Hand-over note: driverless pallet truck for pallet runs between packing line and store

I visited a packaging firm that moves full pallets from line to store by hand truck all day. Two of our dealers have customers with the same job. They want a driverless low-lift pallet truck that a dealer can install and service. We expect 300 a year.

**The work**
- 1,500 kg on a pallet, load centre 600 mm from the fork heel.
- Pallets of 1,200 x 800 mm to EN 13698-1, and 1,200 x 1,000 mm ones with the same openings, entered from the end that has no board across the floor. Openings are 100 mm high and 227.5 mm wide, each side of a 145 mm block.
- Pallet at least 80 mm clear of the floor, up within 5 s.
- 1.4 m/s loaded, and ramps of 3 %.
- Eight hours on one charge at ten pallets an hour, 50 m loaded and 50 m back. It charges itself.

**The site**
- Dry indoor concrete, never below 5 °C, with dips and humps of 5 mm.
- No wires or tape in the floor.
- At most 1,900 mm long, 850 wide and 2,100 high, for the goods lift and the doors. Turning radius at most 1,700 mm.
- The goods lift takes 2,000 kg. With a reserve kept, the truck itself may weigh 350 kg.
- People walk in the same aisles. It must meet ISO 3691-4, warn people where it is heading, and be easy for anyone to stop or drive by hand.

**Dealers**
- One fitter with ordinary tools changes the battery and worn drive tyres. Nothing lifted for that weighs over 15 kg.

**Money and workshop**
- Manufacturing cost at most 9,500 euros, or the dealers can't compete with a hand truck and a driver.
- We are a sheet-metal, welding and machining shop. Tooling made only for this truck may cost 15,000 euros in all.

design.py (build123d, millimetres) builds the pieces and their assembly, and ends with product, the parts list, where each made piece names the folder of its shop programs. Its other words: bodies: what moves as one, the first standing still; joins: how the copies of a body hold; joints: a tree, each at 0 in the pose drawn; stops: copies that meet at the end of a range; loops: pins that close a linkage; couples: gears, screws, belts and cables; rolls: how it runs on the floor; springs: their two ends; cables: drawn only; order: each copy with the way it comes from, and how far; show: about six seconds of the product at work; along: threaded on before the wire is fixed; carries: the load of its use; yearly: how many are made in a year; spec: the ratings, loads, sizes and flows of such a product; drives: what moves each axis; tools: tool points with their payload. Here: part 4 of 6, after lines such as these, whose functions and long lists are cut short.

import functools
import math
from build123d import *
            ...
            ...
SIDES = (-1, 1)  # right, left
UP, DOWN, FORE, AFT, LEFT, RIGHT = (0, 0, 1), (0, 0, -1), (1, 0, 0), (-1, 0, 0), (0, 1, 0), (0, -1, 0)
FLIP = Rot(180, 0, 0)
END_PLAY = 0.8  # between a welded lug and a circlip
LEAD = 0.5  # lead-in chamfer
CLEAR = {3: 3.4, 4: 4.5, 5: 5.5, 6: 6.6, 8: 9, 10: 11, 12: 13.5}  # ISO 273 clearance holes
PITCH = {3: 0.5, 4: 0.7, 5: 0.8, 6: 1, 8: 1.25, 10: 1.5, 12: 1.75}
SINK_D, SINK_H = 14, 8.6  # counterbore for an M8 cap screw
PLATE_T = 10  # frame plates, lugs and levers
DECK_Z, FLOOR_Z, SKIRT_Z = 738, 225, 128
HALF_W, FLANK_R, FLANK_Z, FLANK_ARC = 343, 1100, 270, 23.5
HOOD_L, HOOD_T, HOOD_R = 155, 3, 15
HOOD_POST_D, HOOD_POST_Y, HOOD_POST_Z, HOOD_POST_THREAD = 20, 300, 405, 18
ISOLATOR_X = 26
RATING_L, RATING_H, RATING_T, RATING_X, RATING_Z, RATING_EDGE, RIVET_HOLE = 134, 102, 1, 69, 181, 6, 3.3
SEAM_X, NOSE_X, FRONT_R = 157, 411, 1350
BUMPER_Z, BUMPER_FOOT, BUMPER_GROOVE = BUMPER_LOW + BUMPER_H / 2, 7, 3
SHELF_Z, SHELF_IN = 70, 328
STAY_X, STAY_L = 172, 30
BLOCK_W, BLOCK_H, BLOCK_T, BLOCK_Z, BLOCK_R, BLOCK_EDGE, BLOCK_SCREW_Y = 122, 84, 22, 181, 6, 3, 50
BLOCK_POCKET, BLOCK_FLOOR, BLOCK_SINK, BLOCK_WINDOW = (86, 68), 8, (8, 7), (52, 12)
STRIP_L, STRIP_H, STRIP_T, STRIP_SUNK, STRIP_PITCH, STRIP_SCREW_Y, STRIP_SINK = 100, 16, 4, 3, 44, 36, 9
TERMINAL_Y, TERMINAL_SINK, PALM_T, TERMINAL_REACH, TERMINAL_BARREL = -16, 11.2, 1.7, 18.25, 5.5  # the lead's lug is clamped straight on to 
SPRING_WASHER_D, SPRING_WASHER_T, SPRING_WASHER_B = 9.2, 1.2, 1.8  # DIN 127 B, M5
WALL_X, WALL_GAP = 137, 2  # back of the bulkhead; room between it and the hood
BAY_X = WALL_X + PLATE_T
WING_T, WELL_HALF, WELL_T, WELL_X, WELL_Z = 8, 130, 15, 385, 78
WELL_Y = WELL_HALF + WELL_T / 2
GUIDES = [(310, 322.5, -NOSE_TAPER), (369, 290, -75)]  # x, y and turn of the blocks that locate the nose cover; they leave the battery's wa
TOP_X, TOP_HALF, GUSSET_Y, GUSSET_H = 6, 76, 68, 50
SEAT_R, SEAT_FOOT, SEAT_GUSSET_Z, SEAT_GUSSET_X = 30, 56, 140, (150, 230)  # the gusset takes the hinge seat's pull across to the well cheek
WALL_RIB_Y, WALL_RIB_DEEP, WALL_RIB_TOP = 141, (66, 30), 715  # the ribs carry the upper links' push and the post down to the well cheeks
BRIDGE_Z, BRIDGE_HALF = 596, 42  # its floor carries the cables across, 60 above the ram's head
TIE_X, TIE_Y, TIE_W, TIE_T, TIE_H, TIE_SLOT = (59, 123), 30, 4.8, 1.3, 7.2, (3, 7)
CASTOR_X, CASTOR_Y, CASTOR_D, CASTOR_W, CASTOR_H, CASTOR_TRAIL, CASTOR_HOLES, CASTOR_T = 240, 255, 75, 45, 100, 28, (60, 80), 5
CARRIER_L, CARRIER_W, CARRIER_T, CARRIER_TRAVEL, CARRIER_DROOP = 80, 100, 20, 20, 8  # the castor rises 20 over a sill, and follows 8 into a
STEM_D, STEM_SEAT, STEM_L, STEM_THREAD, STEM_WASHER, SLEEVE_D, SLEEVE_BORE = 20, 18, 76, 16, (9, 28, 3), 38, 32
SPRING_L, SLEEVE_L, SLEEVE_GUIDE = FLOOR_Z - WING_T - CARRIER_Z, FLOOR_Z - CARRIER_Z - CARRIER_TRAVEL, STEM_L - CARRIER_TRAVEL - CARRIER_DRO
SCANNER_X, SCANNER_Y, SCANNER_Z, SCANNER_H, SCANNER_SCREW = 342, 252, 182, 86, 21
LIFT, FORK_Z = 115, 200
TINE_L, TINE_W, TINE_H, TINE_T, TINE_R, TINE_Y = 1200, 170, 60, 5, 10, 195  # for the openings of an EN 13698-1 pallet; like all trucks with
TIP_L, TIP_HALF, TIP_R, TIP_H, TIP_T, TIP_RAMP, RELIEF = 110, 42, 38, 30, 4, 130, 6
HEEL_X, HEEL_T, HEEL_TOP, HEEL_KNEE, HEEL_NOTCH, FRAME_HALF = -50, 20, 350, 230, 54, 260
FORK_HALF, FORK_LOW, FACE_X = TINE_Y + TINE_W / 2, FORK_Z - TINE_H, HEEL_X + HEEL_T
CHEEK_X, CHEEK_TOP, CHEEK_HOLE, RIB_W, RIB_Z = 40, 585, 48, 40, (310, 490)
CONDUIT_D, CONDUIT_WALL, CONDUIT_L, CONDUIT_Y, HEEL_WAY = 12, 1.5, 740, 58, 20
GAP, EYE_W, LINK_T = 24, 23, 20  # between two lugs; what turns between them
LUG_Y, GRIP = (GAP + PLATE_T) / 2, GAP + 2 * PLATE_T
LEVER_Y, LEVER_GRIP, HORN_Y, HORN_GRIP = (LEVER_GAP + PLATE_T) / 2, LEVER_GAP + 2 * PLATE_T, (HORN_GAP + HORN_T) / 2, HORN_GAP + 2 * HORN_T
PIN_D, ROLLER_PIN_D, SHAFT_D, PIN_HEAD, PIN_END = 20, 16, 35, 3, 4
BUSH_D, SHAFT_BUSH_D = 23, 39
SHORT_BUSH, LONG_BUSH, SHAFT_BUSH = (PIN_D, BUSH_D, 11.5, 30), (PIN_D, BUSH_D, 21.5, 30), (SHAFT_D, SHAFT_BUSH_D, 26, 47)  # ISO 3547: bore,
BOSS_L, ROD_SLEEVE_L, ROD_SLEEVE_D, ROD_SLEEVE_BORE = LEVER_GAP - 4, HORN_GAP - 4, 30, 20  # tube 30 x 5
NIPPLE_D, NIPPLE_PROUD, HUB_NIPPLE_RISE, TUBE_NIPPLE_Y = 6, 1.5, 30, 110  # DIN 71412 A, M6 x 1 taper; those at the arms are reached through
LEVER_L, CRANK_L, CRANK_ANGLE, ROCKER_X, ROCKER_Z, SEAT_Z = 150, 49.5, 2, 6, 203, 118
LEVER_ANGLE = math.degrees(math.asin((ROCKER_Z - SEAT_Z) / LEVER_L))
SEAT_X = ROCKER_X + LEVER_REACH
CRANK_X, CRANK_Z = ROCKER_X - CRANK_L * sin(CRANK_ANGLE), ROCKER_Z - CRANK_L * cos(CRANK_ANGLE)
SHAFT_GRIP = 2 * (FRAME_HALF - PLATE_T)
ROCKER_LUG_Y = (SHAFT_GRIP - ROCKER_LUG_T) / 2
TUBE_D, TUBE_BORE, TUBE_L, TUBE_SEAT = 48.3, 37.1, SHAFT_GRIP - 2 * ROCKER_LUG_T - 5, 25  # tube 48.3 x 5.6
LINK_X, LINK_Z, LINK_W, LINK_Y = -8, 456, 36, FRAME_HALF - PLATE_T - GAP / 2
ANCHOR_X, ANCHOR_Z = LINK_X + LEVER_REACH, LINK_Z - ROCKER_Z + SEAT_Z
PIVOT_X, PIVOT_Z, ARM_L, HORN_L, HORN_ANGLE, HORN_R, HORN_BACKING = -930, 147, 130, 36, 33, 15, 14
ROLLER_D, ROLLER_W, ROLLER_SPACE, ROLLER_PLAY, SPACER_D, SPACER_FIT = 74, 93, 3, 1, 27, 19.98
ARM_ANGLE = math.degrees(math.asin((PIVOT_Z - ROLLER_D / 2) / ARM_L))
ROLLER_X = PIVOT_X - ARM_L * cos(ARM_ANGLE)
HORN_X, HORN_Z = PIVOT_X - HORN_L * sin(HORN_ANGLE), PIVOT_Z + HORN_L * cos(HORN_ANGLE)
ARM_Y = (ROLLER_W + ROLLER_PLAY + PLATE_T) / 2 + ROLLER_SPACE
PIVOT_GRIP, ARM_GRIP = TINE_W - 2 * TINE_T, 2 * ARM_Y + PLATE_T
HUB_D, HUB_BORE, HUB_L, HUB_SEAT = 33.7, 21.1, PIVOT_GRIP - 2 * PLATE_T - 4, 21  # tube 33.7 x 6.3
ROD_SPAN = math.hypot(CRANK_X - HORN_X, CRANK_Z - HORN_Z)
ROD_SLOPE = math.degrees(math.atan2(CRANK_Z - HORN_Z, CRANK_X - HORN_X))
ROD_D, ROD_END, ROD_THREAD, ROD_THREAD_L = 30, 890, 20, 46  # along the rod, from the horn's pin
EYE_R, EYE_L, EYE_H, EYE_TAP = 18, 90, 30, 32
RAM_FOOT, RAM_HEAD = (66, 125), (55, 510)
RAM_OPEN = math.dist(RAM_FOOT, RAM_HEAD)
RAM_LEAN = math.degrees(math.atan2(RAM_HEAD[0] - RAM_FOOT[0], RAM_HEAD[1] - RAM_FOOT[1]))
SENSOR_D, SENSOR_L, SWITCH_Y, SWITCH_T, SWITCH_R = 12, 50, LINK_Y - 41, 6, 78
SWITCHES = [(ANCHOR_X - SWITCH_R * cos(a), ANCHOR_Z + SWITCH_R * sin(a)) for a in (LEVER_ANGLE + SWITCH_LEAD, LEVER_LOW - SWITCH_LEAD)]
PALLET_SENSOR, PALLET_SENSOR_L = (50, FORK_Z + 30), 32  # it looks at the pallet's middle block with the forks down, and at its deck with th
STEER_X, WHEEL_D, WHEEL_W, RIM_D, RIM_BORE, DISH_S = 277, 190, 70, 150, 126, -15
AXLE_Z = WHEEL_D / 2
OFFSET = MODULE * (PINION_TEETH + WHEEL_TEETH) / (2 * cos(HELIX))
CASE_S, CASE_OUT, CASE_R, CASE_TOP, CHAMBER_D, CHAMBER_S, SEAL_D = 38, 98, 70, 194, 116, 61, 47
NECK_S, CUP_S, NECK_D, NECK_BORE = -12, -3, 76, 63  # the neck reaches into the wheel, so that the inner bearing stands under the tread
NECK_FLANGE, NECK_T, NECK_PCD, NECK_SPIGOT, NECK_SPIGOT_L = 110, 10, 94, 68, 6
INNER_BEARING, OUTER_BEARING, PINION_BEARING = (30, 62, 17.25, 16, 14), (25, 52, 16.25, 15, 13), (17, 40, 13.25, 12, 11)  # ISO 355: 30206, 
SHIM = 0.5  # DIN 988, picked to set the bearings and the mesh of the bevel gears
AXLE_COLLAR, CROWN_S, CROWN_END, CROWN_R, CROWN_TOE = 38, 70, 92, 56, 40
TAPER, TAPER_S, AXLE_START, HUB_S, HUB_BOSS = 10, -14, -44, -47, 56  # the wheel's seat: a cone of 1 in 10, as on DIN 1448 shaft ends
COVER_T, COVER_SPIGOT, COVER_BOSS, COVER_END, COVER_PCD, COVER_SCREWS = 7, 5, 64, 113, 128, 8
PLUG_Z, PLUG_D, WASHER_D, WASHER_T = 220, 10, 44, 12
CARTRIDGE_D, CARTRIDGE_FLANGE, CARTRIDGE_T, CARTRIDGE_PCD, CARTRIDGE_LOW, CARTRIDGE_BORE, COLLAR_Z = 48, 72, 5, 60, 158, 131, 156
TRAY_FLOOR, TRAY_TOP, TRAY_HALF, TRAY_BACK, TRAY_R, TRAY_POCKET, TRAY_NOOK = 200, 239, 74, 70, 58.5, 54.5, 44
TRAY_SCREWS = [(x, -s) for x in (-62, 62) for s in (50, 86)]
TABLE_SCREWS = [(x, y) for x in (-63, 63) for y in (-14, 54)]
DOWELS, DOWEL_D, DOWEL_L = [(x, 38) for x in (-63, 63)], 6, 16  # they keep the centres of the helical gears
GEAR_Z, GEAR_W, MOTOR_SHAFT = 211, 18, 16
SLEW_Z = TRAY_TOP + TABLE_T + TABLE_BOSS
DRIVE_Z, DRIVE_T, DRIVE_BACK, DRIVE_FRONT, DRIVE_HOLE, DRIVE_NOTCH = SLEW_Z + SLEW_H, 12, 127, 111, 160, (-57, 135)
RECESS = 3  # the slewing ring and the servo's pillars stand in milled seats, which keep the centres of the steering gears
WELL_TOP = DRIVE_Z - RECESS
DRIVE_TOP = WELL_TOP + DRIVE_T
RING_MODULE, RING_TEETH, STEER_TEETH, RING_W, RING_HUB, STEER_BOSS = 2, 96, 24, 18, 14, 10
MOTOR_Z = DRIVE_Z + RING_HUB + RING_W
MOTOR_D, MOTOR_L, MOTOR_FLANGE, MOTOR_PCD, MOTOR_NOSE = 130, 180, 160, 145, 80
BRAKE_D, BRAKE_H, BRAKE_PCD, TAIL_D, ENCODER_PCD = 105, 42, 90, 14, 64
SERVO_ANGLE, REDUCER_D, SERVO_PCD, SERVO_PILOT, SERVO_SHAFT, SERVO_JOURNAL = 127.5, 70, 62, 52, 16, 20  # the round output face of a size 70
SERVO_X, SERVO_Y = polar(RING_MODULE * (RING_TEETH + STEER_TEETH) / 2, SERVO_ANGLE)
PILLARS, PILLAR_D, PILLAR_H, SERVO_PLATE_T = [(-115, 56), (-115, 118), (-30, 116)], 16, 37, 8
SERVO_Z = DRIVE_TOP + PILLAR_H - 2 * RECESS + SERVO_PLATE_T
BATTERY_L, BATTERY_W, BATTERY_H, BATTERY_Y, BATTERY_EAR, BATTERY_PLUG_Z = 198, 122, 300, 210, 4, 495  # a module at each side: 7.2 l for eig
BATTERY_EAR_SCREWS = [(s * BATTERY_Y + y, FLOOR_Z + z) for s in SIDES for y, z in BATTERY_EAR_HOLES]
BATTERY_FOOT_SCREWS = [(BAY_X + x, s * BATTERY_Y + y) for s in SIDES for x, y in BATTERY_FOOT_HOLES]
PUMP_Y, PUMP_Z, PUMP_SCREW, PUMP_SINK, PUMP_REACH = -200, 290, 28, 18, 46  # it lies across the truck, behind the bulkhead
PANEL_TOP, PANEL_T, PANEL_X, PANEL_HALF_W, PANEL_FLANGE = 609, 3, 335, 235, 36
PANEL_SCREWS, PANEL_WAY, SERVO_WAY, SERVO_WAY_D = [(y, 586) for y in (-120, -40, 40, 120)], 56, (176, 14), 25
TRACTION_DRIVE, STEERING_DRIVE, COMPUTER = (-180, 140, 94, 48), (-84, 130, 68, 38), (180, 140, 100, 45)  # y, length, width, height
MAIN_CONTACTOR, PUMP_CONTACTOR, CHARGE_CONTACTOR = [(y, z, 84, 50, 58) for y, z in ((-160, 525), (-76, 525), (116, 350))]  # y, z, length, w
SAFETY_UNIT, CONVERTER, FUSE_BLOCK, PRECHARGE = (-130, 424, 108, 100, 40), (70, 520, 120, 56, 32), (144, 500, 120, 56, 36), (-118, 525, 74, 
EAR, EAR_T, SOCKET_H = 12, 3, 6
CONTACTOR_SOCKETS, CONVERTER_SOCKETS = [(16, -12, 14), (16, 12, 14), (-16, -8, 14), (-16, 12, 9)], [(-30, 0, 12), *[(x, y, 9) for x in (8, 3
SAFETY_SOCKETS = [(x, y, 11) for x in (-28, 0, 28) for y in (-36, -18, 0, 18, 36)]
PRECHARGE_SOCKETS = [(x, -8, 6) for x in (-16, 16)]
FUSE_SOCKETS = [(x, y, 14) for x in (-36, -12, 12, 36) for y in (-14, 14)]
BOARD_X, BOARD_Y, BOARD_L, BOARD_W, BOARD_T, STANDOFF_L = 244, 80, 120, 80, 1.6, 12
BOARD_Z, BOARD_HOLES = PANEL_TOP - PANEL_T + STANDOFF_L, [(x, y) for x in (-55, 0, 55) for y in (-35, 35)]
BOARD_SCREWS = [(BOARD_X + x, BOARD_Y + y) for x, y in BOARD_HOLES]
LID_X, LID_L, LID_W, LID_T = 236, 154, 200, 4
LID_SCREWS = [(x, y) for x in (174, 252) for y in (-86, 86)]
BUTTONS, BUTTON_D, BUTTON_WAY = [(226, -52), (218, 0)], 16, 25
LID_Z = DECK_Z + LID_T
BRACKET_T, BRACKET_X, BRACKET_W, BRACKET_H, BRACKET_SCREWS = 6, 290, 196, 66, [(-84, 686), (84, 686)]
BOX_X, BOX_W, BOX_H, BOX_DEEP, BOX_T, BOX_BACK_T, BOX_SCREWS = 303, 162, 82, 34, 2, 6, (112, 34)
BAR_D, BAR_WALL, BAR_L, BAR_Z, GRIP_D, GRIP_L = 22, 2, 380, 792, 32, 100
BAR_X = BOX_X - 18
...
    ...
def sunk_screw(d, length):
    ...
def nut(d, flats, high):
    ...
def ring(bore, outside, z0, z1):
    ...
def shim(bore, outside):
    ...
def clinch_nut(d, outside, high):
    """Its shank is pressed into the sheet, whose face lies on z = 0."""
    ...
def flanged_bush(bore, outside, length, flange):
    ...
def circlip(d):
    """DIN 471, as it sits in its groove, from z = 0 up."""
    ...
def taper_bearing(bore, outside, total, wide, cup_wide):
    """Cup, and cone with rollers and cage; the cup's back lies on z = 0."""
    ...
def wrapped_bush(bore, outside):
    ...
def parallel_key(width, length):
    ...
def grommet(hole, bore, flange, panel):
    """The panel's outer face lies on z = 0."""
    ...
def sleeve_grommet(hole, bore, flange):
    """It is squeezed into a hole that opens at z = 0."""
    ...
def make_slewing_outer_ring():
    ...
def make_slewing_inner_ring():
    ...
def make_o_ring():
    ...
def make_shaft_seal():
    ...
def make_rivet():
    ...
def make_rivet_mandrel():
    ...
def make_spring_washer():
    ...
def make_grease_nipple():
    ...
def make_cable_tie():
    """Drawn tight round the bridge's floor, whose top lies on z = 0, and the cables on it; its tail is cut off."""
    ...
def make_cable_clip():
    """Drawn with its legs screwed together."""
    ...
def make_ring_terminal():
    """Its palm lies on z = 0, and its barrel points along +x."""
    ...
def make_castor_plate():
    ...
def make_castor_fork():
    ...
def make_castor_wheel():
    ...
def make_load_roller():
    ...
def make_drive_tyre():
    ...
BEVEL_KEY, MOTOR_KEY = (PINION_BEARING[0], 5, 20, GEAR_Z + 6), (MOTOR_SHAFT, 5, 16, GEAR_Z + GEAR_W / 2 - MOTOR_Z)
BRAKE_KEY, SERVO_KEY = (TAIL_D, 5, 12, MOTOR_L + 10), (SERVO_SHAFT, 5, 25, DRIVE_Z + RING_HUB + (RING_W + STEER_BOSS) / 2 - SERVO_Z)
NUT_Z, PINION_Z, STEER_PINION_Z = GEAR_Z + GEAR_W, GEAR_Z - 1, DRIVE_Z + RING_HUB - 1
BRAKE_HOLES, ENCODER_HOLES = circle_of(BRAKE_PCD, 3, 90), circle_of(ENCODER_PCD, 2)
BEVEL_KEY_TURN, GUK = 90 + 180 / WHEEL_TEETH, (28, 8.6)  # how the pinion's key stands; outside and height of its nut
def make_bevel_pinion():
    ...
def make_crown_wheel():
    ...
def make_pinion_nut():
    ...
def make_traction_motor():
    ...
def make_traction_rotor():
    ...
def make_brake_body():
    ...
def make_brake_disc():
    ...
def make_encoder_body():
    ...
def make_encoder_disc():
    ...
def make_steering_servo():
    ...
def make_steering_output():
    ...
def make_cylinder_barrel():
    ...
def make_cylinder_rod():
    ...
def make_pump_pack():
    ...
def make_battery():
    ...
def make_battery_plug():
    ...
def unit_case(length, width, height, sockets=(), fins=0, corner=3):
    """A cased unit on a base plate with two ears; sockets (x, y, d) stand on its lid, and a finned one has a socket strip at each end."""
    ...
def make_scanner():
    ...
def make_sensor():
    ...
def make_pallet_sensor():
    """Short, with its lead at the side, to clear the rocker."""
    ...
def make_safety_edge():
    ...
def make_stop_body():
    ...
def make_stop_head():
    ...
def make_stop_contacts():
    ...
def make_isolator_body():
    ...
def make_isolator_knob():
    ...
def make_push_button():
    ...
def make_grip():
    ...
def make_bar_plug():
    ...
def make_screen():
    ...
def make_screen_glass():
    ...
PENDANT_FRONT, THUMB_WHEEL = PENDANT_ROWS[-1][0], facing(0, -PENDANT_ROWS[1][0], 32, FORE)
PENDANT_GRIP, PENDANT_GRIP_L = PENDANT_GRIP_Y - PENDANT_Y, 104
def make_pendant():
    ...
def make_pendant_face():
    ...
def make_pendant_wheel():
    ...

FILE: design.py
def make_pendant_lead():
    """The coiled part of the lead; its origin is the foot of the pendant's grip."""
    start = Vector(PENDANT_X, PENDANT_GRIP_Y, PENDANT_Z - PENDANT_GRIP_L)
    spine = Edge.make_spline([Vector(p) - start for p in COIL_PATH], tangents=[Vector(0, 0, -1), Vector(0, 1, 0)])
    count, side, points = 6 * round(spine.length / COIL_PITCH), Vector(1, 0, 0), []
    for k in range(count + 1):
        way = spine % (k / count)
        side = (side - way * side.dot(way)).normalized()
        points.append(spine @ (k / count) + (side * cos(60 * k) + way.cross(side) * sin(60 * k)) * COIL_R)
    wire = Edge.make_spline([points[0] + Vector(-COIL_R, 0, 12), points[0] + Vector(-COIL_R, 1, 8), points[0] + Vector(-3, 3, 2), *points])
    with BuildPart() as lead:
        add(Solid.sweep(Face(Wire.make_circle(COIL_WIRE / 2, Plane(wire @ 0, z_dir=wire % 0))), wire, is_frenet=True))
    return lead.part


def make_pendant_boot():
    ribs = [c for z in range(-56, -24, 8) for c in ((13 + (z + 56) / 10, z), (9, z + 2), (13 + (z + 56) / 10, z + 4))]
    end = COIL_PATH[0][2] + 13 - PENDANT_Z + PENDANT_GRIP_L
    return turned((0, end), (COIL_WIRE + 1, end), (COIL_WIRE + 1, -60), (12, -60), *ribs, (19, 0), (0, 0))


def make_lidar():
    with BuildPart() as lidar:
        with BuildSketch():
            RectangleRounded(56, 56, 6)
        extrude(amount=18)
        add(turned((0, 18), (48, 18), (48, 24), (45, 25), (43, 48, 3), (0, 48)))
        add([rod(4, 0, 9, x - LIDAR_X, y) for x, y in LIDAR_SCREWS], mode=Mode.SUBTRACT)
    return lidar.part


def make_lamp_base():
    with BuildPart() as base:
        add(turned((0, 0), (LAMP_D, 0), (LAMP_D, LAMP_T, 1), (48, LAMP_T), (48, 8), (0, 8)))
        add([rod(CLEAR[3], 0, LAMP_T, s * LAMP_SCREW) for s in SIDES], mode=Mode.SUBTRACT)
    return base.part


def make_lamp_lens():
    with BuildPart() as lens:
        add(rod(46, 8, 32))
        fillet(lens.edges().group_by(Axis.Z)[-1], 16)
    return lens.part


SPOT_AIM = Rot(0, 90 + SPOT_TILT, 0)


def make_spotlight():
    with BuildPart() as spot:
        foot = Pos(SPOT_FOOT - SPOT_AT[0], 0, ARM_PATH[-1][1] - SPOT_AT[1])
        rear_cap = [(0, -25), (60, -25, 2), (60, -19), (56, -19), (56, -17.5)]
        bezel = [(54, 19), (52, 19), (52, 20), (53.5, 20), (51, 25, 1), (44, 25), (44, 20), (0, 20)]
        add(turned(*rear_cap, (60, -17.5), (59, 0), *bezel).moved(SPOT_AIM))
        add(rod(16, 0, 26).moved(foot))
        add(rod(6, 0, 12).moved(foot), mode=Mode.SUBTRACT)
    return spot.part


def make_spot_lens():
    return turned((0, 20), (43.6, 20), (43.6, 22), (26, 24.5), (0, 25.5))


def make_depth_camera():
    with BuildPart() as camera:
        with BuildSketch():
            RectangleRounded(28, 100, 6)
        extrude(amount=26)
        add([rod(11, 24.5, 26, 0, y) for y in (-32, -10, 32)] + [rod(3, 0, 8, 0, s * CAMERA_PITCH / 2) for s in SIDES], mode=Mode.SUBTRACT)
    return camera.part


def make_floor_camera():
    with BuildPart() as camera:
        half = DROP_W / 2 - SKIN_T
        with BuildSketch(Plane.XY.offset(12)):
            SlotOverall(84, 25, rotation=90)
        extrude(amount=22)
        add(brick(-6, 6, -half, half, -FLOOR_EARS[1] - 5, 12))
        add(brick(-6, 6, 7 - half, half - 7, -FLOOR_EARS[1] - 5, -6), mode=Mode.SUBTRACT)  # leaves two ears
        add([rod(10, 32.5, 34, 0, y) for y in (-26, 0, 26)] + [rod(4, -half, half).moved(across(0, 0, -back, 1)) for back in FLOOR_EARS], mode=Mode.SUBTRACT)
    return camera.part


def make_speaker():
    with BuildPart() as speaker:
        with BuildSketch():
            RectangleRounded(104, 54, 4)
        extrude(amount=-SPEAKER_DEEP)
        feet = [facing(s * SPEAKER_SCREW, SPEAKER_FOOT, -SPEAKER_DEEP / 2, LEFT) for s in SIDES]
        add([rod(12, 0, 14).moved(foot) for foot in feet])
        add([rod(34, -4, 0, s * GRILLE_Y, 5) for s in SIDES] + [rod(4, 0, 10).moved(foot) for foot in feet], mode=Mode.SUBTRACT)
    return speaker.part


# ---------------------------------------------------------------- places
DRIVE = Pos(STEER_X, 0, 0)
AXLE = DRIVE * Pos(0, 0, AXLE_Z) * Rot(90, 0, 0)
BEVEL = DRIVE * Pos(0, -OFFSET, 0)
BEVEL_SHAFT = BEVEL * Rot(0, 0, BEVEL_KEY_TURN)
MOTOR = DRIVE * Pos(0, 0, MOTOR_Z)
ROTOR = MOTOR * Rot(0, 0, -90)
SERVO = DRIVE * Pos(SERVO_X, SERVO_Y, SERVO_Z) * Rot(0, 0, SERVO_ANGLE)
SERVO_OUT = SERVO * Rot(0, 0, 180 / STEER_TEETH)
BARREL = Pos(RAM_FOOT[0], 0, RAM_FOOT[1]) * Rot(0, RAM_LEAN, 0)
BLOCK = Plane((NOSE_X, 0, BLOCK_Z), x_dir=LEFT, z_dir=FORE).location
TERMINALS = [BLOCK * Pos(TERMINAL_Y, s * STRIP_PITCH / 2, BLOCK_T - STRIP_SUNK) * FLIP for s in SIDES]
BOX = PLINTH * Plane((BOX_X, 0, LID_Z + BOX_H / 2), x_dir=RIGHT, z_dir=AFT).location
CASE = Pos(CASE_X, 0, CASE_Z)
SCREEN = CASE * BEZEL * Pos(0, GLASS_UP, -CASE_T)
HEAD = Pos(HEAD_X, 0, HEAD_Z)
PENDANT = Pos(PENDANT_X, PENDANT_Y, PENDANT_Z)
SPOT = Pos(SPOT_AT[0], 0, SPOT_AT[1])
SPEAKER = Plane((HEAD_X + HEAD_L / 2 - HEAD_T, 0, GRILLE_Z - 5), x_dir=LEFT, z_dir=FORE).location
MIRROR = {1: Location(), -1: FLIP}  # a flat plate is turned over for the right side
CASTORS = [Pos(CASTOR_X, s * CASTOR_Y, CASTOR_H) for s in SIDES]
STEMS = [c * Pos(0, 0, CARRIER_T) for c in CASTORS]
SCANNERS = [Pos(SCANNER_X, s * SCANNER_Y, SCANNER_Z) for s in SIDES]
LAMPS = [across(LAMP_X, s * CAP_HALF, LAMP_Z, s) for s in SIDES]
RODS = [Pos(HORN_X, s * TINE_Y, HORN_Z) * Rot(0, -ROD_SLOPE, 0) for s in SIDES]
ROD_SLEEVES = [r * Rot(-90, 0, 0) for r in RODS]

EYES = [r * Pos(ROD_SPAN, 0, 0) * Rot(0, 0, 180) * Rot(90, 0, 0) for r in RODS]
CONDUITS = [facing(HEEL_X - 40, s * (TINE_Y - CONDUIT_Y), CONDUIT_Z, AFT) for s in SIDES]
PIVOTS = [Pos(PIVOT_X, s * TINE_Y, PIVOT_Z) for s in SIDES]
SEAT_PINS = [across(SEAT_X, s * TINE_Y, SEAT_Z, s) for s in SIDES]
ANCHOR_PINS = [across(ANCHOR_X, s * LINK_Y, ANCHOR_Z, s) for s in SIDES]
FORK_PINS = [across(LINK_X, s * LINK_Y, LINK_Z, s) for s in SIDES]
RAM_PINS = [across(x, 0, z, 1) for x, z in (RAM_FOOT, RAM_HEAD)]
LINK_PINS = ANCHOR_PINS + FORK_PINS + RAM_PINS
LEVER_PINS = SEAT_PINS + [across(CRANK_X, s * TINE_Y, CRANK_Z, -s) for s in SIDES]
ROD_PINS = [across(HORN_X, s * TINE_Y, HORN_Z, -s) for s in SIDES]
HUBS = [p * Rot(0, HUB_NIPPLE_RISE - ARM_ANGLE, 0) * Rot(-90, 0, 0) for p in PIVOTS]
PIVOT_PINS = [across(PIVOT_X, s * TINE_Y, PIVOT_Z, s) for s in SIDES]
ROLLERS = [across(ROLLER_X, s * TINE_Y, ROLLER_D / 2, s) for s in SIDES]
ROCKER = across(ROCKER_X, 0, ROCKER_Z, 1)
NIPPLES = [p * at for places, at in ((HUBS, HUB_NIPPLE), (ROD_SLEEVES, SLEEVE_NIPPLE), (EYES, EYE_NIPPLE)) for p in places] + [ROCKER * at for at in TUBE_NIPPLES]
PUMP = Pos(WALL_X, PUMP_Y, PUMP_Z)
FILLER = DRIVE * facing(TRAY_HALF, -OFFSET, PLUG_Z, FORE)
CASE_FIXINGS = [CASE * Pos(CASE_SCREW_X, y, z) * turn for z, turn in ((CASE_H, Location()), (0, FLIP)) for y in CASE_SCREWS]
HOLDER_FIXINGS = [across(x, -CASE_W / 2 - HOLDER_T, z, -1) for x, z in PENDANT_HOLES]
HEAD_FIXINGS = [across(x, s * CAP_HALF, z, s) for s in SIDES for x, z in HEAD_SCREWS]
CAMERA_FIXINGS = [across(CAMERA_SCREW[0], s * CAP_HALF, CAMERA_SCREW[1], s) for s in SIDES]
ARM_FIXINGS, DROP_FIXINGS = [Pos(*p, CAP_Z) for p in ARM_SCREWS], [Pos(*p, HEAD_Z - SKIN_T) * FLIP for p in DROP_SCREWS]
RIVET_PLACES = [across(x, -HALF_W - RATING_T, z, -1) for x, z in RIVETS]
FORK_EYES = [facing(HEEL_X - TINE_L, s * TINE_Y, FORK_Z - TINE_T - TIP_H / 2, AFT) for s in SIDES] + [facing(HEEL_X, *PALLET_SENSOR, AFT)]
LIFT_EYES = [across(x, LINK_Y - LINK_T / 2 - 5, z, 1) for x, z in SWITCHES]


def both_ends(places, reach): return [p * turn * Pos(0, 0, reach) for p in places for turn in (Location(), FLIP)]
def under(places, grip): return [p * Pos(0, 0, -grip) * FLIP for p in places]
def behind(places, grip): return [p * Pos(0, 0, -grip / 2 - END_PLAY - 0.05) * FLIP for p in places]


if __name__ == "__main__":
    def many(piece, places): return [place * piece for place in places]

    def at(z, points, base=Location(), turn=Location()): return [base * Pos(x, y, z) * turn for x, y in points]

    inner_cup, inner_cone = taper_bearing(*INNER_BEARING)
    outer_cup, outer_cone = taper_bearing(*OUTER_BEARING)
    pinion_cup, pinion_cone = taper_bearing(*PINION_BEARING)
    outer_seat = AXLE * Pos(0, 0, CROWN_END + OUTER_BEARING[2]) * FLIP
    pinion_seats = [BEVEL * Pos(0, 0, CUP_LOW) * FLIP, BEVEL * Pos(0, 0, CUP_HIGH)]
    def keyed(shaft, d, width, length, z): return shaft * Plane((d / 2 - KEYS_6885[width][1], 0, z), x_dir=UP, z_dir=FORE).location * parallel_key(width, length)

    assembly = Compound(children=[
        Pos(WALL_X, 0, 0) * make_bulkhead(),  # Bulkhead-1
        *many(make_well_cheek(), [Pos(0, s * WELL_Y, 0) for s in SIDES]),  # Well cheek
        *many(make_floor_wing(), [Pos(0, 0, FLOOR_Z - WING_T / 2) * MIRROR[s] for s in SIDES]),  # Floor wing
        Location() * make_skirt(),  # Skirt-1
        *many(make_cover_guide(), [Pos(x, s * y, FLOOR_Z) * Rot(0, 0, s * turn) for s in SIDES for x, y, turn in GUIDES]),  # Cover guide
        *many(make_castor_sleeve(), [p * Pos(0, 0, CARRIER_TRAVEL) for p in STEMS]),  # Castor sleeve
        *many(make_scanner_hanger(), SCANNERS),  # Scanner hanger
        *many(make_hinge_seat(), [Pos(SEAT_X, s * TINE_Y, SEAT_Z) for s in SIDES]),  # Hinge seat
        *many(make_seat_boss(), SEAT_PINS),  # Seat boss
        *many(make_seat_gusset(), [Pos(0, 0, SEAT_GUSSET_Z) * MIRROR[s] for s in SIDES]),  # Seat gusset
        *many(make_bulkhead_rib(), [Pos(0, s * WALL_RIB_Y, 0) for s in SIDES]),  # Bulkhead rib
        *many(make_bumper_stay(), [Pos(STAY_X, s * (SHELF_IN + WING_T / 2), WELL_Z) for s in SIDES]),  # Bumper stay
        *many(make_bumper_shelf(), [Pos(0, 0, SHELF_Z + WING_T / 2) * MIRROR[s] for s in SIDES]),  # Bumper shelf
        Pos(0, 0, BUMPER_Z) * make_bumper_rail(),  # Bumper rail-1
        *many(make_link_lug(), [Pos(ANCHOR_X, s * LINK_Y + k * LUG_Y, ANCHOR_Z) for s in SIDES for k in SIDES]),  # Link lug
        *many(make_cylinder_lug(), [Pos(RAM_FOOT[0], s * LUG_Y, RAM_FOOT[1]) for s in SIDES]),  # Cylinder lug
        Pos(0, SWITCH_Y, 0) * make_switch_bracket(),  # Switch bracket-1
        Location() * make_cable_guard(),  # Cable guard-1
        Pos(POST_X, 0, DECK_Z - HOOD_T) * make_top_plate(),  # Top plate-1
        *many(make_top_gusset(), [Pos(WALL_X, s * GUSSET_Y, DECK_Z - HOOD_T - PLATE_T) for s in SIDES]),  # Top gusset
        *many(make_hood_post(), [facing(WALL_X, s * HOOD_POST_Y, HOOD_POST_Z, AFT) for s in SIDES]),  # Hood post
        Pos(0, 0, BUMPER_Z) * make_safety_edge(),  # Safety edge-1
        *many(make_scanner(), SCANNERS),  # Low scanner
        *many(cap_screw(4, 10), [p * Pos(-SCANNER_SCREW, k * SCANNER_SCREW, -5) * FLIP for p in SCANNERS for k in SIDES]),  # Scanner screw
        BLOCK * make_charging_block(),  # Charging block-1
        *many(make_charging_strip(), at(BLOCK_T - STRIP_SUNK, [(0, s * STRIP_PITCH / 2) for s in SIDES], BLOCK)),  # Charging strip
        *many(sunk_screw(4, 16), at(BLOCK_T - STRIP_SUNK + STRIP_T, grid(2 * STRIP_SCREW_Y, STRIP_PITCH), BLOCK)),  # Strip screw
        *many(nut(4, 7, 3.2), at(BLOCK_T - BLOCK_FLOOR, grid(2 * STRIP_SCREW_Y, STRIP_PITCH), BLOCK, FLIP)),  # Strip nut
        *many(sunk_screw(5, 16), under(TERMINALS, STRIP_T)),  # Terminal screw
        *many(make_ring_terminal(), TERMINALS),  # Charging lug
        *many(make_spring_washer(), [p * Pos(0, 0, PALM_T) for p in TERMINALS]),  # Terminal washer
        *many(nut(5, 8, 4.7), [p * Pos(0, 0, PALM_T + SPRING_WASHER_T) for p in TERMINALS]),  # Terminal nut
        *many(cap_screw(4, 20), at(BLOCK_T - BLOCK_SINK[1], [(s * BLOCK_SCREW_Y, 0) for s in SIDES], BLOCK)),  # Block screw

        *many(wrapped_bush(STEM_D, BUSH_D), [p * Pos(0, 0, CARRIER_TRAVEL + z) for p in STEMS for z in (0, SLEEVE_GUIDE - 20)]),  # Sleeve bush
        *many(make_castor_spring(), STEMS),  # Castor spring
        *many(make_castor_carrier(), CASTORS),  # Castor carrier
        *many(make_castor_stem(), STEMS),  # Castor stem
        *many(ring(*STEM_WASHER[:2], STEM_L, STEM_L + STEM_WASHER[2]), STEMS),  # Stem washer
        *many(button_screw(8, 16), [p * Pos(0, 0, STEM_L + STEM_WASHER[2]) for p in STEMS]),  # Stem screw
        *many(make_castor_plate(), CASTORS),  # Castor plate
        *many(make_castor_fork(), CASTORS),  # Castor fork
        *many(make_castor_wheel(), [across(CASTOR_X - CASTOR_TRAIL, s * CASTOR_Y, CASTOR_D / 2, 1) for s in SIDES]),  # Castor wheel
        *many(cap_screw(8, 20), [p for c in CASTORS for p in at(-CASTOR_T, grid(*CASTOR_HOLES), c, FLIP)]),  # Castor screw

        DRIVE * Pos(0, 0, WELL_TOP) * make_drive_plate(),  # Drive plate-1
        *many(cap_screw(8, 25), at(DRIVE_TOP, DRIVE_SCREWS, DRIVE)),  # Drive plate screw
        DRIVE * Pos(0, 0, SLEW_Z) * make_slewing_outer_ring(),  # Slewing outer ring-1
        DRIVE * Pos(0, 0, SLEW_Z) * make_slewing_inner_ring(),  # Slewing inner ring-1
        *many(cap_screw(8, 25), at(SLEW_Z + SINK_H, SLEW_HOLES, DRIVE, FLIP)),  # Slewing screw
        DRIVE * Pos(0, 0, TRAY_TOP) * make_turntable(),  # Turntable-1
        *many(cap_screw(8, 25), at(TRAY_TOP + SINK_H, TABLE_HOLES, DRIVE, FLIP)),  # Turntable screw
        DRIVE * Pos(0, 0, CASE_TOP) * make_gear_tray(),  # Gear tray-1
        *many(turned((0, 0), (DOWEL_D, 0, 0.6), (DOWEL_D, DOWEL_L, 0.6), (0, DOWEL_L)), at(TRAY_TOP - DOWEL_L / 2, DOWELS, DRIVE)),  # Tray dowel
        *many(cap_screw(8, 55), at(CASE_TOP, TABLE_SCREWS, DRIVE, FLIP)),  # Tray screw
        AXLE * make_gear_case(),  # Gear case-1
        *many(cap_screw(8, 50), at(TRAY_TOP - SINK_H, TRAY_SCREWS, DRIVE)),  # Gear case screw
        FILLER * ring(10.2, 13.9, 0, 1),  # Plug ring-1
        FILLER * Pos(0, 0, 1) * socketed(turned((0, -8), (10, -8, 1), (10, 0), (14, 0), (14, 3, LEAD), (0, 3)), 5, 3, 5),  # Oil plug-1
        AXLE * make_axle_neck(),  # Axle neck-1
        *many(cap_screw(8, 20), at(CASE_S - NECK_T, NECK_HOLES, AXLE, FLIP)),  # Neck screw
        AXLE * Pos(0, 0, NECK_S) * make_shaft_seal(),  # Axle seal-1
        AXLE * Pos(0, 0, CUP_S) * shim(50, 62),  # Inner axle shim-1
        outer_seat * shim(42, 52),  # Outer axle shim-1
        AXLE * Pos(0, 0, CUP_S) * inner_cup,  # Inner axle cup-1
        AXLE * Pos(0, 0, CUP_S) * inner_cone,  # Inner axle cone-1
        outer_seat * outer_cup,  # Outer axle cup-1
        outer_seat * outer_cone,  # Outer axle cone-1
        AXLE * make_axle(),  # Axle-1
        keyed(AXLE, *AXLE_KEYS[0]),  # Wheel key-1
        keyed(AXLE, *AXLE_KEYS[1]),  # Crown key-1
        AXLE * make_crown_wheel(),  # Crown wheel-1
        AXLE * make_axle_cover(),  # Axle cover-1
        AXLE * Pos(0, 0, CASE_OUT - COVER_SPIGOT + 2.5) * make_o_ring(),  # Cover seal-1
        *many(cap_screw(5, 16), at(CASE_OUT + COVER_T, COVER_HOLES, AXLE)),  # Axle cover screw
        AXLE * make_wheel_hub(),  # Wheel hub-1
        AXLE * make_drive_tyre(),  # Drive tyre-1
        AXLE * Pos(0, 0, HUB_S) * FLIP * make_wheel_washer(),  # Wheel washer-1
        AXLE * Pos(0, 0, HUB_S - WASHER_T) * FLIP * cap_screw(12, 35),  # Wheel screw-1
        BEVEL * make_pinion_cartridge(),  # Pinion cartridge-1
        *many(cap_screw(5, 20), at(TRAY_FLOOR + CARTRIDGE_T, CARTRIDGE_SCREWS, DRIVE)),  # Cartridge screw
        *many(shim(17, 24), [BEVEL * Pos(0, 0, z) for z in (COLLAR_Z, SPACER_HIGH + SHIM)]),  # Pinion shim
        BEVEL * make_pinion_spacer(),  # Pinion spacer-1
        *many(pinion_cup, pinion_seats),  # Pinion cup
        *many(pinion_cone, pinion_seats),  # Pinion cone
        BEVEL_SHAFT * make_bevel_pinion(),  # Bevel pinion-1
        keyed(BEVEL_SHAFT, *BEVEL_KEY),  # Gear key-1
        BEVEL_SHAFT * Pos(0, 0, GEAR_Z) * make_helical_wheel(),  # Helical wheel-1
        BEVEL_SHAFT * Pos(0, 0, NUT_Z) * make_pinion_nut(),  # Pinion nut-1
        DRIVE * Pos(0, 0, DRIVE_Z) * make_ring_gear(),  # Ring gear-1
        *many(cap_screw(8, 40), at(MOTOR_Z - SINK_H, RING_HOLES, DRIVE)),  # Ring gear screw
        MOTOR * make_traction_motor(),  # Traction motor-1
        ROTOR * make_traction_rotor(),  # Traction rotor-1
        *many(cap_screw(8, 25), at(12, MOTOR_HOLES, MOTOR)),  # Motor screw
        keyed(ROTOR, *MOTOR_KEY),  # Pinion key-1
        keyed(SERVO_OUT, *SERVO_KEY),  # Steering key-1
        ROTOR * Pos(0, 0, PINION_Z - MOTOR_Z) * make_motor_pinion(),  # Motor pinion-1
        ROTOR * Pos(0, 0, PINION_Z - MOTOR_Z - 0.1) * FLIP * circlip(MOTOR_SHAFT),  # Pinion circlip-1
        keyed(ROTOR, *BRAKE_KEY),  # Brake key-1
        MOTOR * Pos(0, 0, MOTOR_L) * make_brake_body(),  # Brake-1
        ROTOR * Pos(0, 0, MOTOR_L) * make_brake_disc(),  # Brake disc-1
        *many(cap_screw(5, 50), at(MOTOR_L + BRAKE_H, BRAKE_HOLES, MOTOR)),  # Brake screw
        MOTOR * Pos(0, 0, MOTOR_L + BRAKE_H) * make_encoder_body(),  # Encoder-1
        ROTOR * Pos(0, 0, MOTOR_L + BRAKE_H) * make_encoder_disc(),  # Encoder disc-1
        *many(cap_screw(3, 8), at(MOTOR_L + BRAKE_H + 3, ENCODER_HOLES, MOTOR)),  # Encoder screw
        *many(make_servo_pillar(), at(DRIVE_TOP - RECESS, PILLARS, DRIVE)),  # Servo pillar
        DRIVE * Pos(0, 0, SERVO_Z - SERVO_PLATE_T) * make_servo_plate(),  # Servo plate-1
        *many(cap_screw(6, 50), at(SERVO_Z, PILLARS, DRIVE)),  # Pillar screw
        SERVO * make_steering_servo(),  # Steering servo-1
        SERVO_OUT * make_steering_output(),  # Steering output-1
        *many(cap_screw(5, 16), at(SERVO_Z - SERVO_PLATE_T, SERVO_HOLES, DRIVE, FLIP)),  # Servo screw
        SERVO_OUT * Pos(0, 0, STEER_PINION_Z + STEER_PINION_W - SERVO_Z) * FLIP * make_steering_pinion(),  # Steering pinion-1
        SERVO_OUT * Pos(0, 0, STEER_PINION_Z - SERVO_Z) * ring(5.3, 20, -1.5, 0),  # Pinion washer-1
        SERVO_OUT * Pos(0, 0, STEER_PINION_Z - SERVO_Z - 1.5) * FLIP * cap_screw(5, 12),  # Pinion screw-1

        Pos(HEEL_X, 0, 0) * make_heel_plate(),  # Heel plate-1
        Pos(FACE_X, 0, 0) * make_fork_back(),  # Fork back-1
        *many(make_tine(), [Pos(HEEL_X, s * TINE_Y, FORK_Z) for s in SIDES]),  # Tine
        *many(make_tip_band(), [Pos(HEEL_X, s * TINE_Y, FORK_Z - TINE_T - TIP_H / 2) for s in SIDES]),  # Tip band
        *many(make_pivot_plate(), [p * Pos(0, k * (PIVOT_GRIP - PLATE_T) / 2, 0) for p in PIVOTS for k in SIDES]),  # Pivot plate
        *many(make_conduit(), CONDUITS),  # Conduit
        *many(sleeve_grommet(CONDUIT_D - 2 * CONDUIT_WALL, 4, CONDUIT_D - 1), both_ends([p * Pos(0, 0, CONDUIT_L / 2) for p in CONDUITS], CONDUIT_L / 2)),  # Conduit grommet
        *many(make_ram_lug(), [Pos(RAM_HEAD[0], s * LUG_Y, RAM_HEAD[1]) for s in SIDES]),  # Ram lug
        *many(make_fork_rib(), [Pos(FACE_X + RIB_W / 2, s * (GRIP + RIB_L) / 2, z) for s in SIDES for z in RIB_Z]),  # Fork rib
        *many(make_fork_lug(), [Pos(LINK_X, s * (LINK_Y - LUG_Y), LINK_Z) for s in SIDES]),  # Fork lug
        *many(make_rocker_lug(), [Pos(ROCKER_X, s * ROCKER_LUG_Y, ROCKER_Z) for s in SIDES]),  # Rocker lug
        *many(make_fork_cheek(), [Pos(0, s * (FRAME_HALF - PLATE_T / 2), 0) for s in SIDES]),  # Fork cheek
        Location() * make_fork_cowl(),  # Fork cowl-1
        *many(make_sensor(), FORK_EYES[:2]),  # Fork sensor
        FORK_EYES[2] * make_pallet_sensor(),  # Pallet sensor-1
        *many(nut(SENSOR_D, 17, 4), [p * Pos(0, 0, -t - 4) for p, t in zip(FORK_EYES, (TIP_T, TIP_T, HEEL_T))]),  # Fork sensor nut
        ROCKER * make_rocker_tube(),  # Rocker tube-1
        *many(make_rocker_lever(), [Pos(ROCKER_X, s * TINE_Y + k * LEVER_Y, ROCKER_Z) for s in SIDES for k in SIDES]),  # Rocker lever
        *many(flanged_bush(*SHAFT_BUSH), both_ends([ROCKER], TUBE_L / 2)),  # Rocker bush
        ROCKER * make_rocker_shaft(),  # Rocker shaft-1
        *many(circlip(SHAFT_D), behind([ROCKER * FLIP, ROCKER], SHAFT_GRIP)),  # Shaft circlip
        *many(make_upper_link(), [Pos(LINK_X, s * LINK_Y, LINK_Z) * Rot(0, LEVER_ANGLE, 0) for s in SIDES]),  # Upper link
        *many(flanged_bush(*SHORT_BUSH), both_ends(SEAT_PINS, BOSS_L / 2)),  # Seat bush
        *many(flanged_bush(*SHORT_BUSH), both_ends([ANCHOR_PINS[0], FORK_PINS[0], ANCHOR_PINS[1], FORK_PINS[1]], LINK_T / 2)),  # Link bush
        *many(make_link_pin(), [p * Pos(0, 0, GRIP / 2) for p in LINK_PINS]),  # Link pin
        *many(circlip(PIN_D), behind(LINK_PINS, GRIP)),  # Link circlip
        *many(make_lever_pin(), [p * Pos(0, 0, LEVER_GRIP / 2) for p in LEVER_PINS]),  # Lever pin
        *many(circlip(PIN_D), behind(LEVER_PINS, LEVER_GRIP)),  # Lever circlip
        *many(make_push_rod(), [r * Rot(0, 90, 0) for r in RODS]),  # Push rod
        *many(make_rod_sleeve(), ROD_SLEEVES),  # Rod sleeve
        *many(make_rod_eye(), EYES),  # Rod eye
        *many(nut(ROD_THREAD, 30, 10), [e * Pos(EYE_L, 0, 0) * Rot(0, 90, 30) for e in EYES]),  # Rod nut
        *many(flanged_bush(*LONG_BUSH), both_ends(EYES, BOSS_L / 2) + both_ends(ROD_SLEEVES, ROD_SLEEVE_L / 2)),  # Eye bush
        *many(make_rod_pin(), [p * Pos(0, 0, HORN_GRIP / 2) for p in ROD_PINS]),  # Rod pin
        *many(circlip(PIN_D), behind(ROD_PINS, HORN_GRIP)),  # Rod circlip
        *many(make_arm_hub(), HUBS),  # Arm hub
        *many(make_arm_horn(), [p * Pos(0, k * HORN_Y, 0) * Rot(0, -ARM_ANGLE, 0) for p in PIVOTS for k in SIDES]),  # Arm horn
        *many(make_arm_plate(), [p * Pos(0, k * ARM_Y, 0) * Rot(0, -ARM_ANGLE, 0) for p in PIVOTS for k in SIDES]),  # Arm plate
        *many(flanged_bush(*LONG_BUSH), both_ends(PIVOT_PINS, HUB_L / 2)),  # Arm bush
        *many(make_pivot_pin(), [p * Pos(0, 0, PIVOT_GRIP / 2) for p in PIVOT_PINS]),  # Pivot pin
        *many(circlip(PIN_D), behind(PIVOT_PINS, PIVOT_GRIP)),  # Pivot circlip
        *many(make_load_roller(), ROLLERS),  # Load roller
        *many(turned((29.2, 0), (47, 0, 0.3), (47, 14, 0.3), (29.2, 14)), both_ends(ROLLERS, ROLLER_W / 2 - 14)),  # Roller bearing outer
        *many(ring(20, 28.6, 0, 14), both_ends(ROLLERS, ROLLER_W / 2 - 14)),  # Roller bearing inner
        *many(make_roller_spacer(), both_ends(ROLLERS, ROLLER_W / 2)),  # Roller spacer
        *many(make_roller_axle(), [p * Pos(0, 0, ARM_GRIP / 2) for p in ROLLERS]),  # Roller axle
        *many(circlip(ROLLER_PIN_D), behind(ROLLERS, ARM_GRIP)),  # Axle circlip
        *many(make_grease_nipple(), [p * Pos(0, 0, NIPPLE_PROUD) for p in NIPPLES]),  # Grease nipple
        BARREL * make_cylinder_barrel(),  # Cylinder barrel-1
        BARREL * Pos(0, 0, RAM_OPEN) * make_cylinder_rod(),  # Cylinder rod-1
        *many(make_sensor(), LIFT_EYES),  # Lift switch
        *many(nut(SENSOR_D, 17, 4), [across(x, SWITCH_Y - SWITCH_T / 2, z, -1) for x, z in SWITCHES]),  # Lift switch nut

        PUMP * make_pump_pack(),  # Pump pack-1
        *many(sunk_screw(8, 25), PUMP_SCREWS),  # Pump screw
        *many(make_battery(), [Pos(BAY_X, s * BATTERY_Y, FLOOR_Z) for s in SIDES]),  # Battery
        *many(make_battery_plug(), [Pos(BAY_X, s * BATTERY_Y, BATTERY_PLUG_Z) for s in SIDES]),  # Battery plug
        *many(cap_screw(8, 12), [facing(BAY_X + BATTERY_EAR, *p, FORE) for p in BATTERY_EAR_SCREWS] + at(FLOOR_Z + BATTERY_EAR, BATTERY_FOOT_SCREWS)),  # Battery screw

        *many(unit_case(*MAIN_CONTACTOR[2:], CONTACTOR_SOCKETS, corner=16), [on_wall(u) for u in (MAIN_CONTACTOR, PUMP_CONTACTOR, CHARGE_CONTACTOR)]),  # Contactor
        on_wall(SAFETY_UNIT) * unit_case(*SAFETY_UNIT[2:], SAFETY_SOCKETS),  # Safety controller-1
        on_wall(CONVERTER) * unit_case(*CONVERTER[2:], CONVERTER_SOCKETS),  # Converter-1
        on_wall(FUSE_BLOCK) * unit_case(*FUSE_BLOCK[2:], FUSE_SOCKETS),  # Fuse block-1
        on_wall(PRECHARGE) * unit_case(*PRECHARGE[2:], PRECHARGE_SOCKETS),  # Precharge resistor-1
        *many(make_cable_clip(), CLIPS),  # Cable clip
        *many(cap_screw(4, 10), WALL_SCREWS + CLIP_SCREWS),  # Wall unit screw
        *many(make_cable_tie(), [Pos(TIE_X[0], s * TIE_Y, BRIDGE_Z) for s in SIDES]),  # Cable tie
        Pos(0, 0, PANEL_TOP) * make_electrical_panel(),  # Electrical panel-1
        Pos(STEER_X, 0, PANEL_TOP) * grommet(PANEL_WAY, 48, 62, PANEL_T),  # Steering grommet-1
        Pos(*SERVO_WAY, PANEL_TOP) * grommet(SERVO_WAY_D, 16, 30, PANEL_T),  # Servo grommet-1
        *many(cap_screw(6, 12), [facing(BAY_X + PANEL_T, *p, FORE) for p in PANEL_SCREWS]),  # Panel screw
        on_panel(TRACTION_DRIVE) * unit_case(*TRACTION_DRIVE[1:], fins=9),  # Traction drive-1
        on_panel(STEERING_DRIVE) * unit_case(*STEERING_DRIVE[1:], fins=6),  # Steering drive-1
        on_panel(COMPUTER) * unit_case(*COMPUTER[1:], fins=10),  # Vehicle computer-1
        *many(clinch_nut(4, 7.9, 2), under(DEVICE_SCREWS, EAR_T + PANEL_T)),  # Device nut
        *many(cap_screw(4, 8), DEVICE_SCREWS),  # Device screw
        *many(ring(3, 4.2, 0, STANDOFF_L), at(PANEL_TOP - PANEL_T, BOARD_SCREWS)),  # Board standoff
        Pos(BOARD_X, BOARD_Y, BOARD_Z) * make_io_board(),  # IO board-1
        *many(cap_screw(3, 8), at(BOARD_Z + BOARD_T, BOARD_SCREWS)),  # Board screw

        Location() * make_hood(),  # Hood-1
        Pos(0, 0, DECK_Z) * make_deck_plate(),  # Deck plate-1
        *many(button_screw(6, 12), at(DECK_Z, DECK_SCREWS)),  # Deck screw
        Location() * make_hood_back(),  # Hood back-1
        *many(button_screw(8, 16), [facing(0, s * HOOD_POST_Y, HOOD_POST_Z, AFT) for s in SIDES]),  # Hood screw
        Pos(RATING_X, -HALF_W, RATING_Z) * Rot(90, 0, 0) * make_rating_plate(),  # Rating plate-1
        *many(make_rivet(), RIVET_PLACES),  # Rivet
        *many(make_rivet_mandrel(), RIVET_PLACES),  # Rivet mandrel
        *many(make_stop_body(), STOPS),  # Stop button
        *many(make_stop_head(), STOPS),  # Stop button head
        *many(ring(22, 29, 0, 6), [p * Pos(0, 0, -HOOD_T - 0.1) * FLIP for p in STOPS]),  # Stop button nut
        *many(make_stop_contacts(), STOPS),  # Stop button contacts
        Pos(ISOLATOR_X, 0, DECK_Z) * make_isolator_body(),  # Isolator-1
        Pos(ISOLATOR_X, 0, DECK_Z) * nut(22, 30, 8),  # Isolator nut-1
        Pos(ISOLATOR_X, 0, DECK_Z) * make_isolator_knob(),  # Isolator knob-1
        Location() * make_nose_cover(),  # Nose cover-1
        Location() * make_handle_bracket(),  # Handle bracket-1
        *many(cap_screw(8, 16), [facing(BAY_X + BRACKET_T, *p, FORE) for p in BRACKET_SCREWS]),  # Bracket screw
        PLINTH * Pos(LID_X, 0, DECK_Z) * make_handle_plate(),  # Handle plate-1
        *many(button_screw(6, 16), at(LID_Z, LID_SCREWS, PLINTH)),  # Handle plate screw
        BOX * make_handle_box(),  # Handle box-1
        *many(ring(4.3, 8, BOX_T, BOX_DEEP), at(0, BOX_HOLES, BOX)),  # Handle spacer
        BOX * Pos(0, 0, BOX_DEEP) * make_handle_back(),  # Handle back-1
        *many(button_screw(4, 40), at(0, BOX_HOLES, BOX, FLIP)),  # Handle box screw
        PLINTH * across(BAR_X, 0, BAR_Z, 1) * make_handle_bar(),  # Handle bar-1
        *many(make_grip(), [PLINTH * across(BAR_X, s * (BAR_L / 2 - GRIP_L), BAR_Z, s) for s in SIDES]),  # Grip
        *many(make_bar_plug(), [PLINTH * across(BAR_X, s * BAR_L / 2, BAR_Z, s) for s in SIDES]),  # Bar plug
        PLINTH * Pos(*BUTTONS[0], LID_Z) * make_push_button(),  # Pause button-1
        PLINTH * Pos(*BUTTONS[1], LID_Z) * make_push_button(),  # Reset button-1
        *many(nut(BUTTON_D, 19, 3), at(DECK_Z, BUTTONS, PLINTH, FLIP)),  # Button nut

        Pos(POST_X, 0, DECK_Z) * make_post_foot(),  # Post foot-1
        *many(cap_screw(8, 25), at(POST_Z, grid(*FOOT_SCREWS, POST_X))),  # Post screw
        Pos(POST_X, 0, POST_Z) * make_post(),  # Post-1
        CASE * make_screen_back(),  # Screen back-1
        CASE * make_screen_case(),  # Screen case-1
        *many(clinch_nut(4, 7.9, 2), under(CASE_FIXINGS, CASE_T + BACK_T)),  # Screen case nut
        *many(button_screw(4, 8), CASE_FIXINGS),  # Screen case screw
        facing(CASE_X + BACK_T, 0, CASE_MID, FORE) * sleeve_grommet(CASE_WAY, 21, 29),  # Post grommet-1
        CASE * Pos(*CASE_INLET) * FLIP * grommet(CASE_INLET_D, 8, 16, CASE_T),  # Case grommet-1
        SCREEN * make_screen(),  # Touch screen-1
        SCREEN * make_screen_glass(),  # Screen glass-1
        *many(turned((0, 0), (3, 0), (3, 10, 0.3), (0, 10)), at(CASE_T, grid(*SCREEN_STUDS), SCREEN, FLIP)),  # Screen stud
        *many(nut(3, 5.5, 2.4), at(-3, grid(*SCREEN_STUDS), SCREEN, FLIP)),  # Screen nut
        Pos(PENDANT_X, -CASE_W / 2, PENDANT_Z) * make_pendant_holder(),  # Pendant holder-1
        *many(clinch_nut(4, 7.9, 2), under(HOLDER_FIXINGS, HOLDER_T + CASE_T)),  # Holder nut
        *many(button_screw(4, 8), HOLDER_FIXINGS),  # Holder screw
        PENDANT * make_pendant(),  # Pendant-1
        PENDANT * make_pendant_face(),  # Pendant face-1
        PENDANT * THUMB_WHEEL * make_pendant_wheel(),  # Pendant wheel-1
        PENDANT * Pos(0, PENDANT_GRIP, -PENDANT_GRIP_L) * make_pendant_boot(),  # Pendant boot-1
        PENDANT * Pos(0, PENDANT_GRIP, -PENDANT_GRIP_L) * make_pendant_lead(),  # Pendant lead-1
        HEAD * make_head_box(),  # Head box-1
        *many(grommet(HEAD_WAY_D, 5, 12, HEAD_T), [Pos(DROP_WAY, 0, HEAD_Z) * FLIP, SPOT_WAY]),  # Head grommet
        SPEAKER * make_speaker(),  # Speaker-1
        *many(cap_screw(4, 10), at(HEAD_Z, SPEAKER_SCREWS, turn=FLIP)),  # Speaker screw
        HEAD * make_head_lid(),  # Head lid-1
        HEAD * make_head_cap(),  # Head cap-1
        *many(clinch_nut(6, 11, 4), under(HEAD_FIXINGS, 2 * SKIN_T + HEAD_T) + under(CAMERA_FIXINGS, SKIN_T + HEAD_T)),  # Head nut
        *many(button_screw(6, 12), HEAD_FIXINGS),  # Head screw
        *many(button_screw(6, 10), CAMERA_FIXINGS),  # Tilt screw
        *many(make_lamp_base(), LAMPS),  # Side lamp
        *many(make_lamp_lens(), LAMPS),  # Side lamp lens
        *many(button_screw(3, 12), [p * Pos(k * LAMP_SCREW, 0, LAMP_T) for p in LAMPS for k in SIDES]),  # Lamp screw
        Pos(LIDAR_X, 0, CAP_Z) * make_lidar(),  # Navigation laser-1
        *many(button_screw(4, 10), at(CAP_Z - SKIN_T, LIDAR_SCREWS, turn=FLIP)),  # Laser screw
        Pos(ARM_PATH[0][0], 0, ARM_PATH[0][1]) * make_spot_arm(),  # Spot arm-1
        *many(clinch_nut(4, 7.9, 2), under(ARM_FIXINGS, SKIN_T + HEAD_T)),  # Spot arm nut
        *many(button_screw(4, 8), ARM_FIXINGS),  # Spot arm screw
        SPOT * make_spotlight(),  # Spotlight-1
        SPOT * SPOT_AIM * make_spot_lens(),  # Spotlight lens-1
        Pos(SPOT_FOOT, 0, ARM_PATH[-1][1] - HEAD_T) * FLIP * button_screw(6, 12),  # Spotlight screw-1
        CAMERA * make_camera_bracket(),  # Camera bracket-1
        CAMERA * make_depth_camera(),  # Depth camera-1
        *many(button_screw(3, 8), at(-HEAD_T, [(0, s * CAMERA_PITCH / 2) for s in SIDES], CAMERA, FLIP)),  # Camera screw
        Pos(DROP_X, 0, HEAD_Z) * make_camera_hanger(),  # Camera hanger-1
        *many(clinch_nut(4, 7.9, 2), under(DROP_FIXINGS, SKIN_T + HEAD_T)),  # Hanger nut
        *many(button_screw(4, 8), DROP_FIXINGS),  # Hanger screw
        FLOOR_EYE * make_floor_camera(),  # Floor camera-1
        *many(button_screw(4, 8), [across(x, s * DROP_W / 2, z, s) for s in SIDES for x, z in FLOOR_SCREWS]),  # Floor camera screw
    ])


# ---------------------------------------------------------------- the product
S355, S235, DC01, CRMO, C45 = "structural steel S355", "mild steel S235", "steel DC01", "alloy steel 42CrMo4", "steel C45"
BLACK, ZINC, BRIGHT, DARK = "#1d1d21 paint", "zinc steel", "ground steel", "blackened steel"


def made(material, finish, *names, **more):
    return {name: {"folder": name.lower().replace(" ", "_"), "material": material, "finish": finish, **more} for name in names}


def stock(size, *names, **more):
    return {name: {"bought": size, **more} for name in names}


def unit(size, material, *parts, **more):
    """The parts of one bought unit: (name, finish, grams), with its threads as a fourth entry."""
    return {p[0]: {"bought": size, "material": material, "finish": p[1], "grams": p[2], **({"threads": p[3]} if len(p) > 3 else {}), **more} for p in parts}


def thread(d, a, b, pitch=None, male=False):
    return {"male": male, "d": d, "pitch": pitch or PITCH[d], "from": list(a), "to": list(b)}


def tapped(d, points, z0, z1):
    return [thread(d, (*p, z0), (*p, z1)) for p in points]


def each(name, first, last=None):
    return [f"{name}-{k}" for k in (range(first, last + 1) if last else range(1, first + 1))]


def one(*names): return [f"{name}-1" for name in names]
def pair(name, k): return each(name, 2 * k - 1, 2 * k)
def put(copies, way=UP, travel=60, **more): return {"put": [copies] if isinstance(copies, str) else copies, "from": list(way), "travel": travel, **more}
def first(*copies): return {"put": list(copies)}
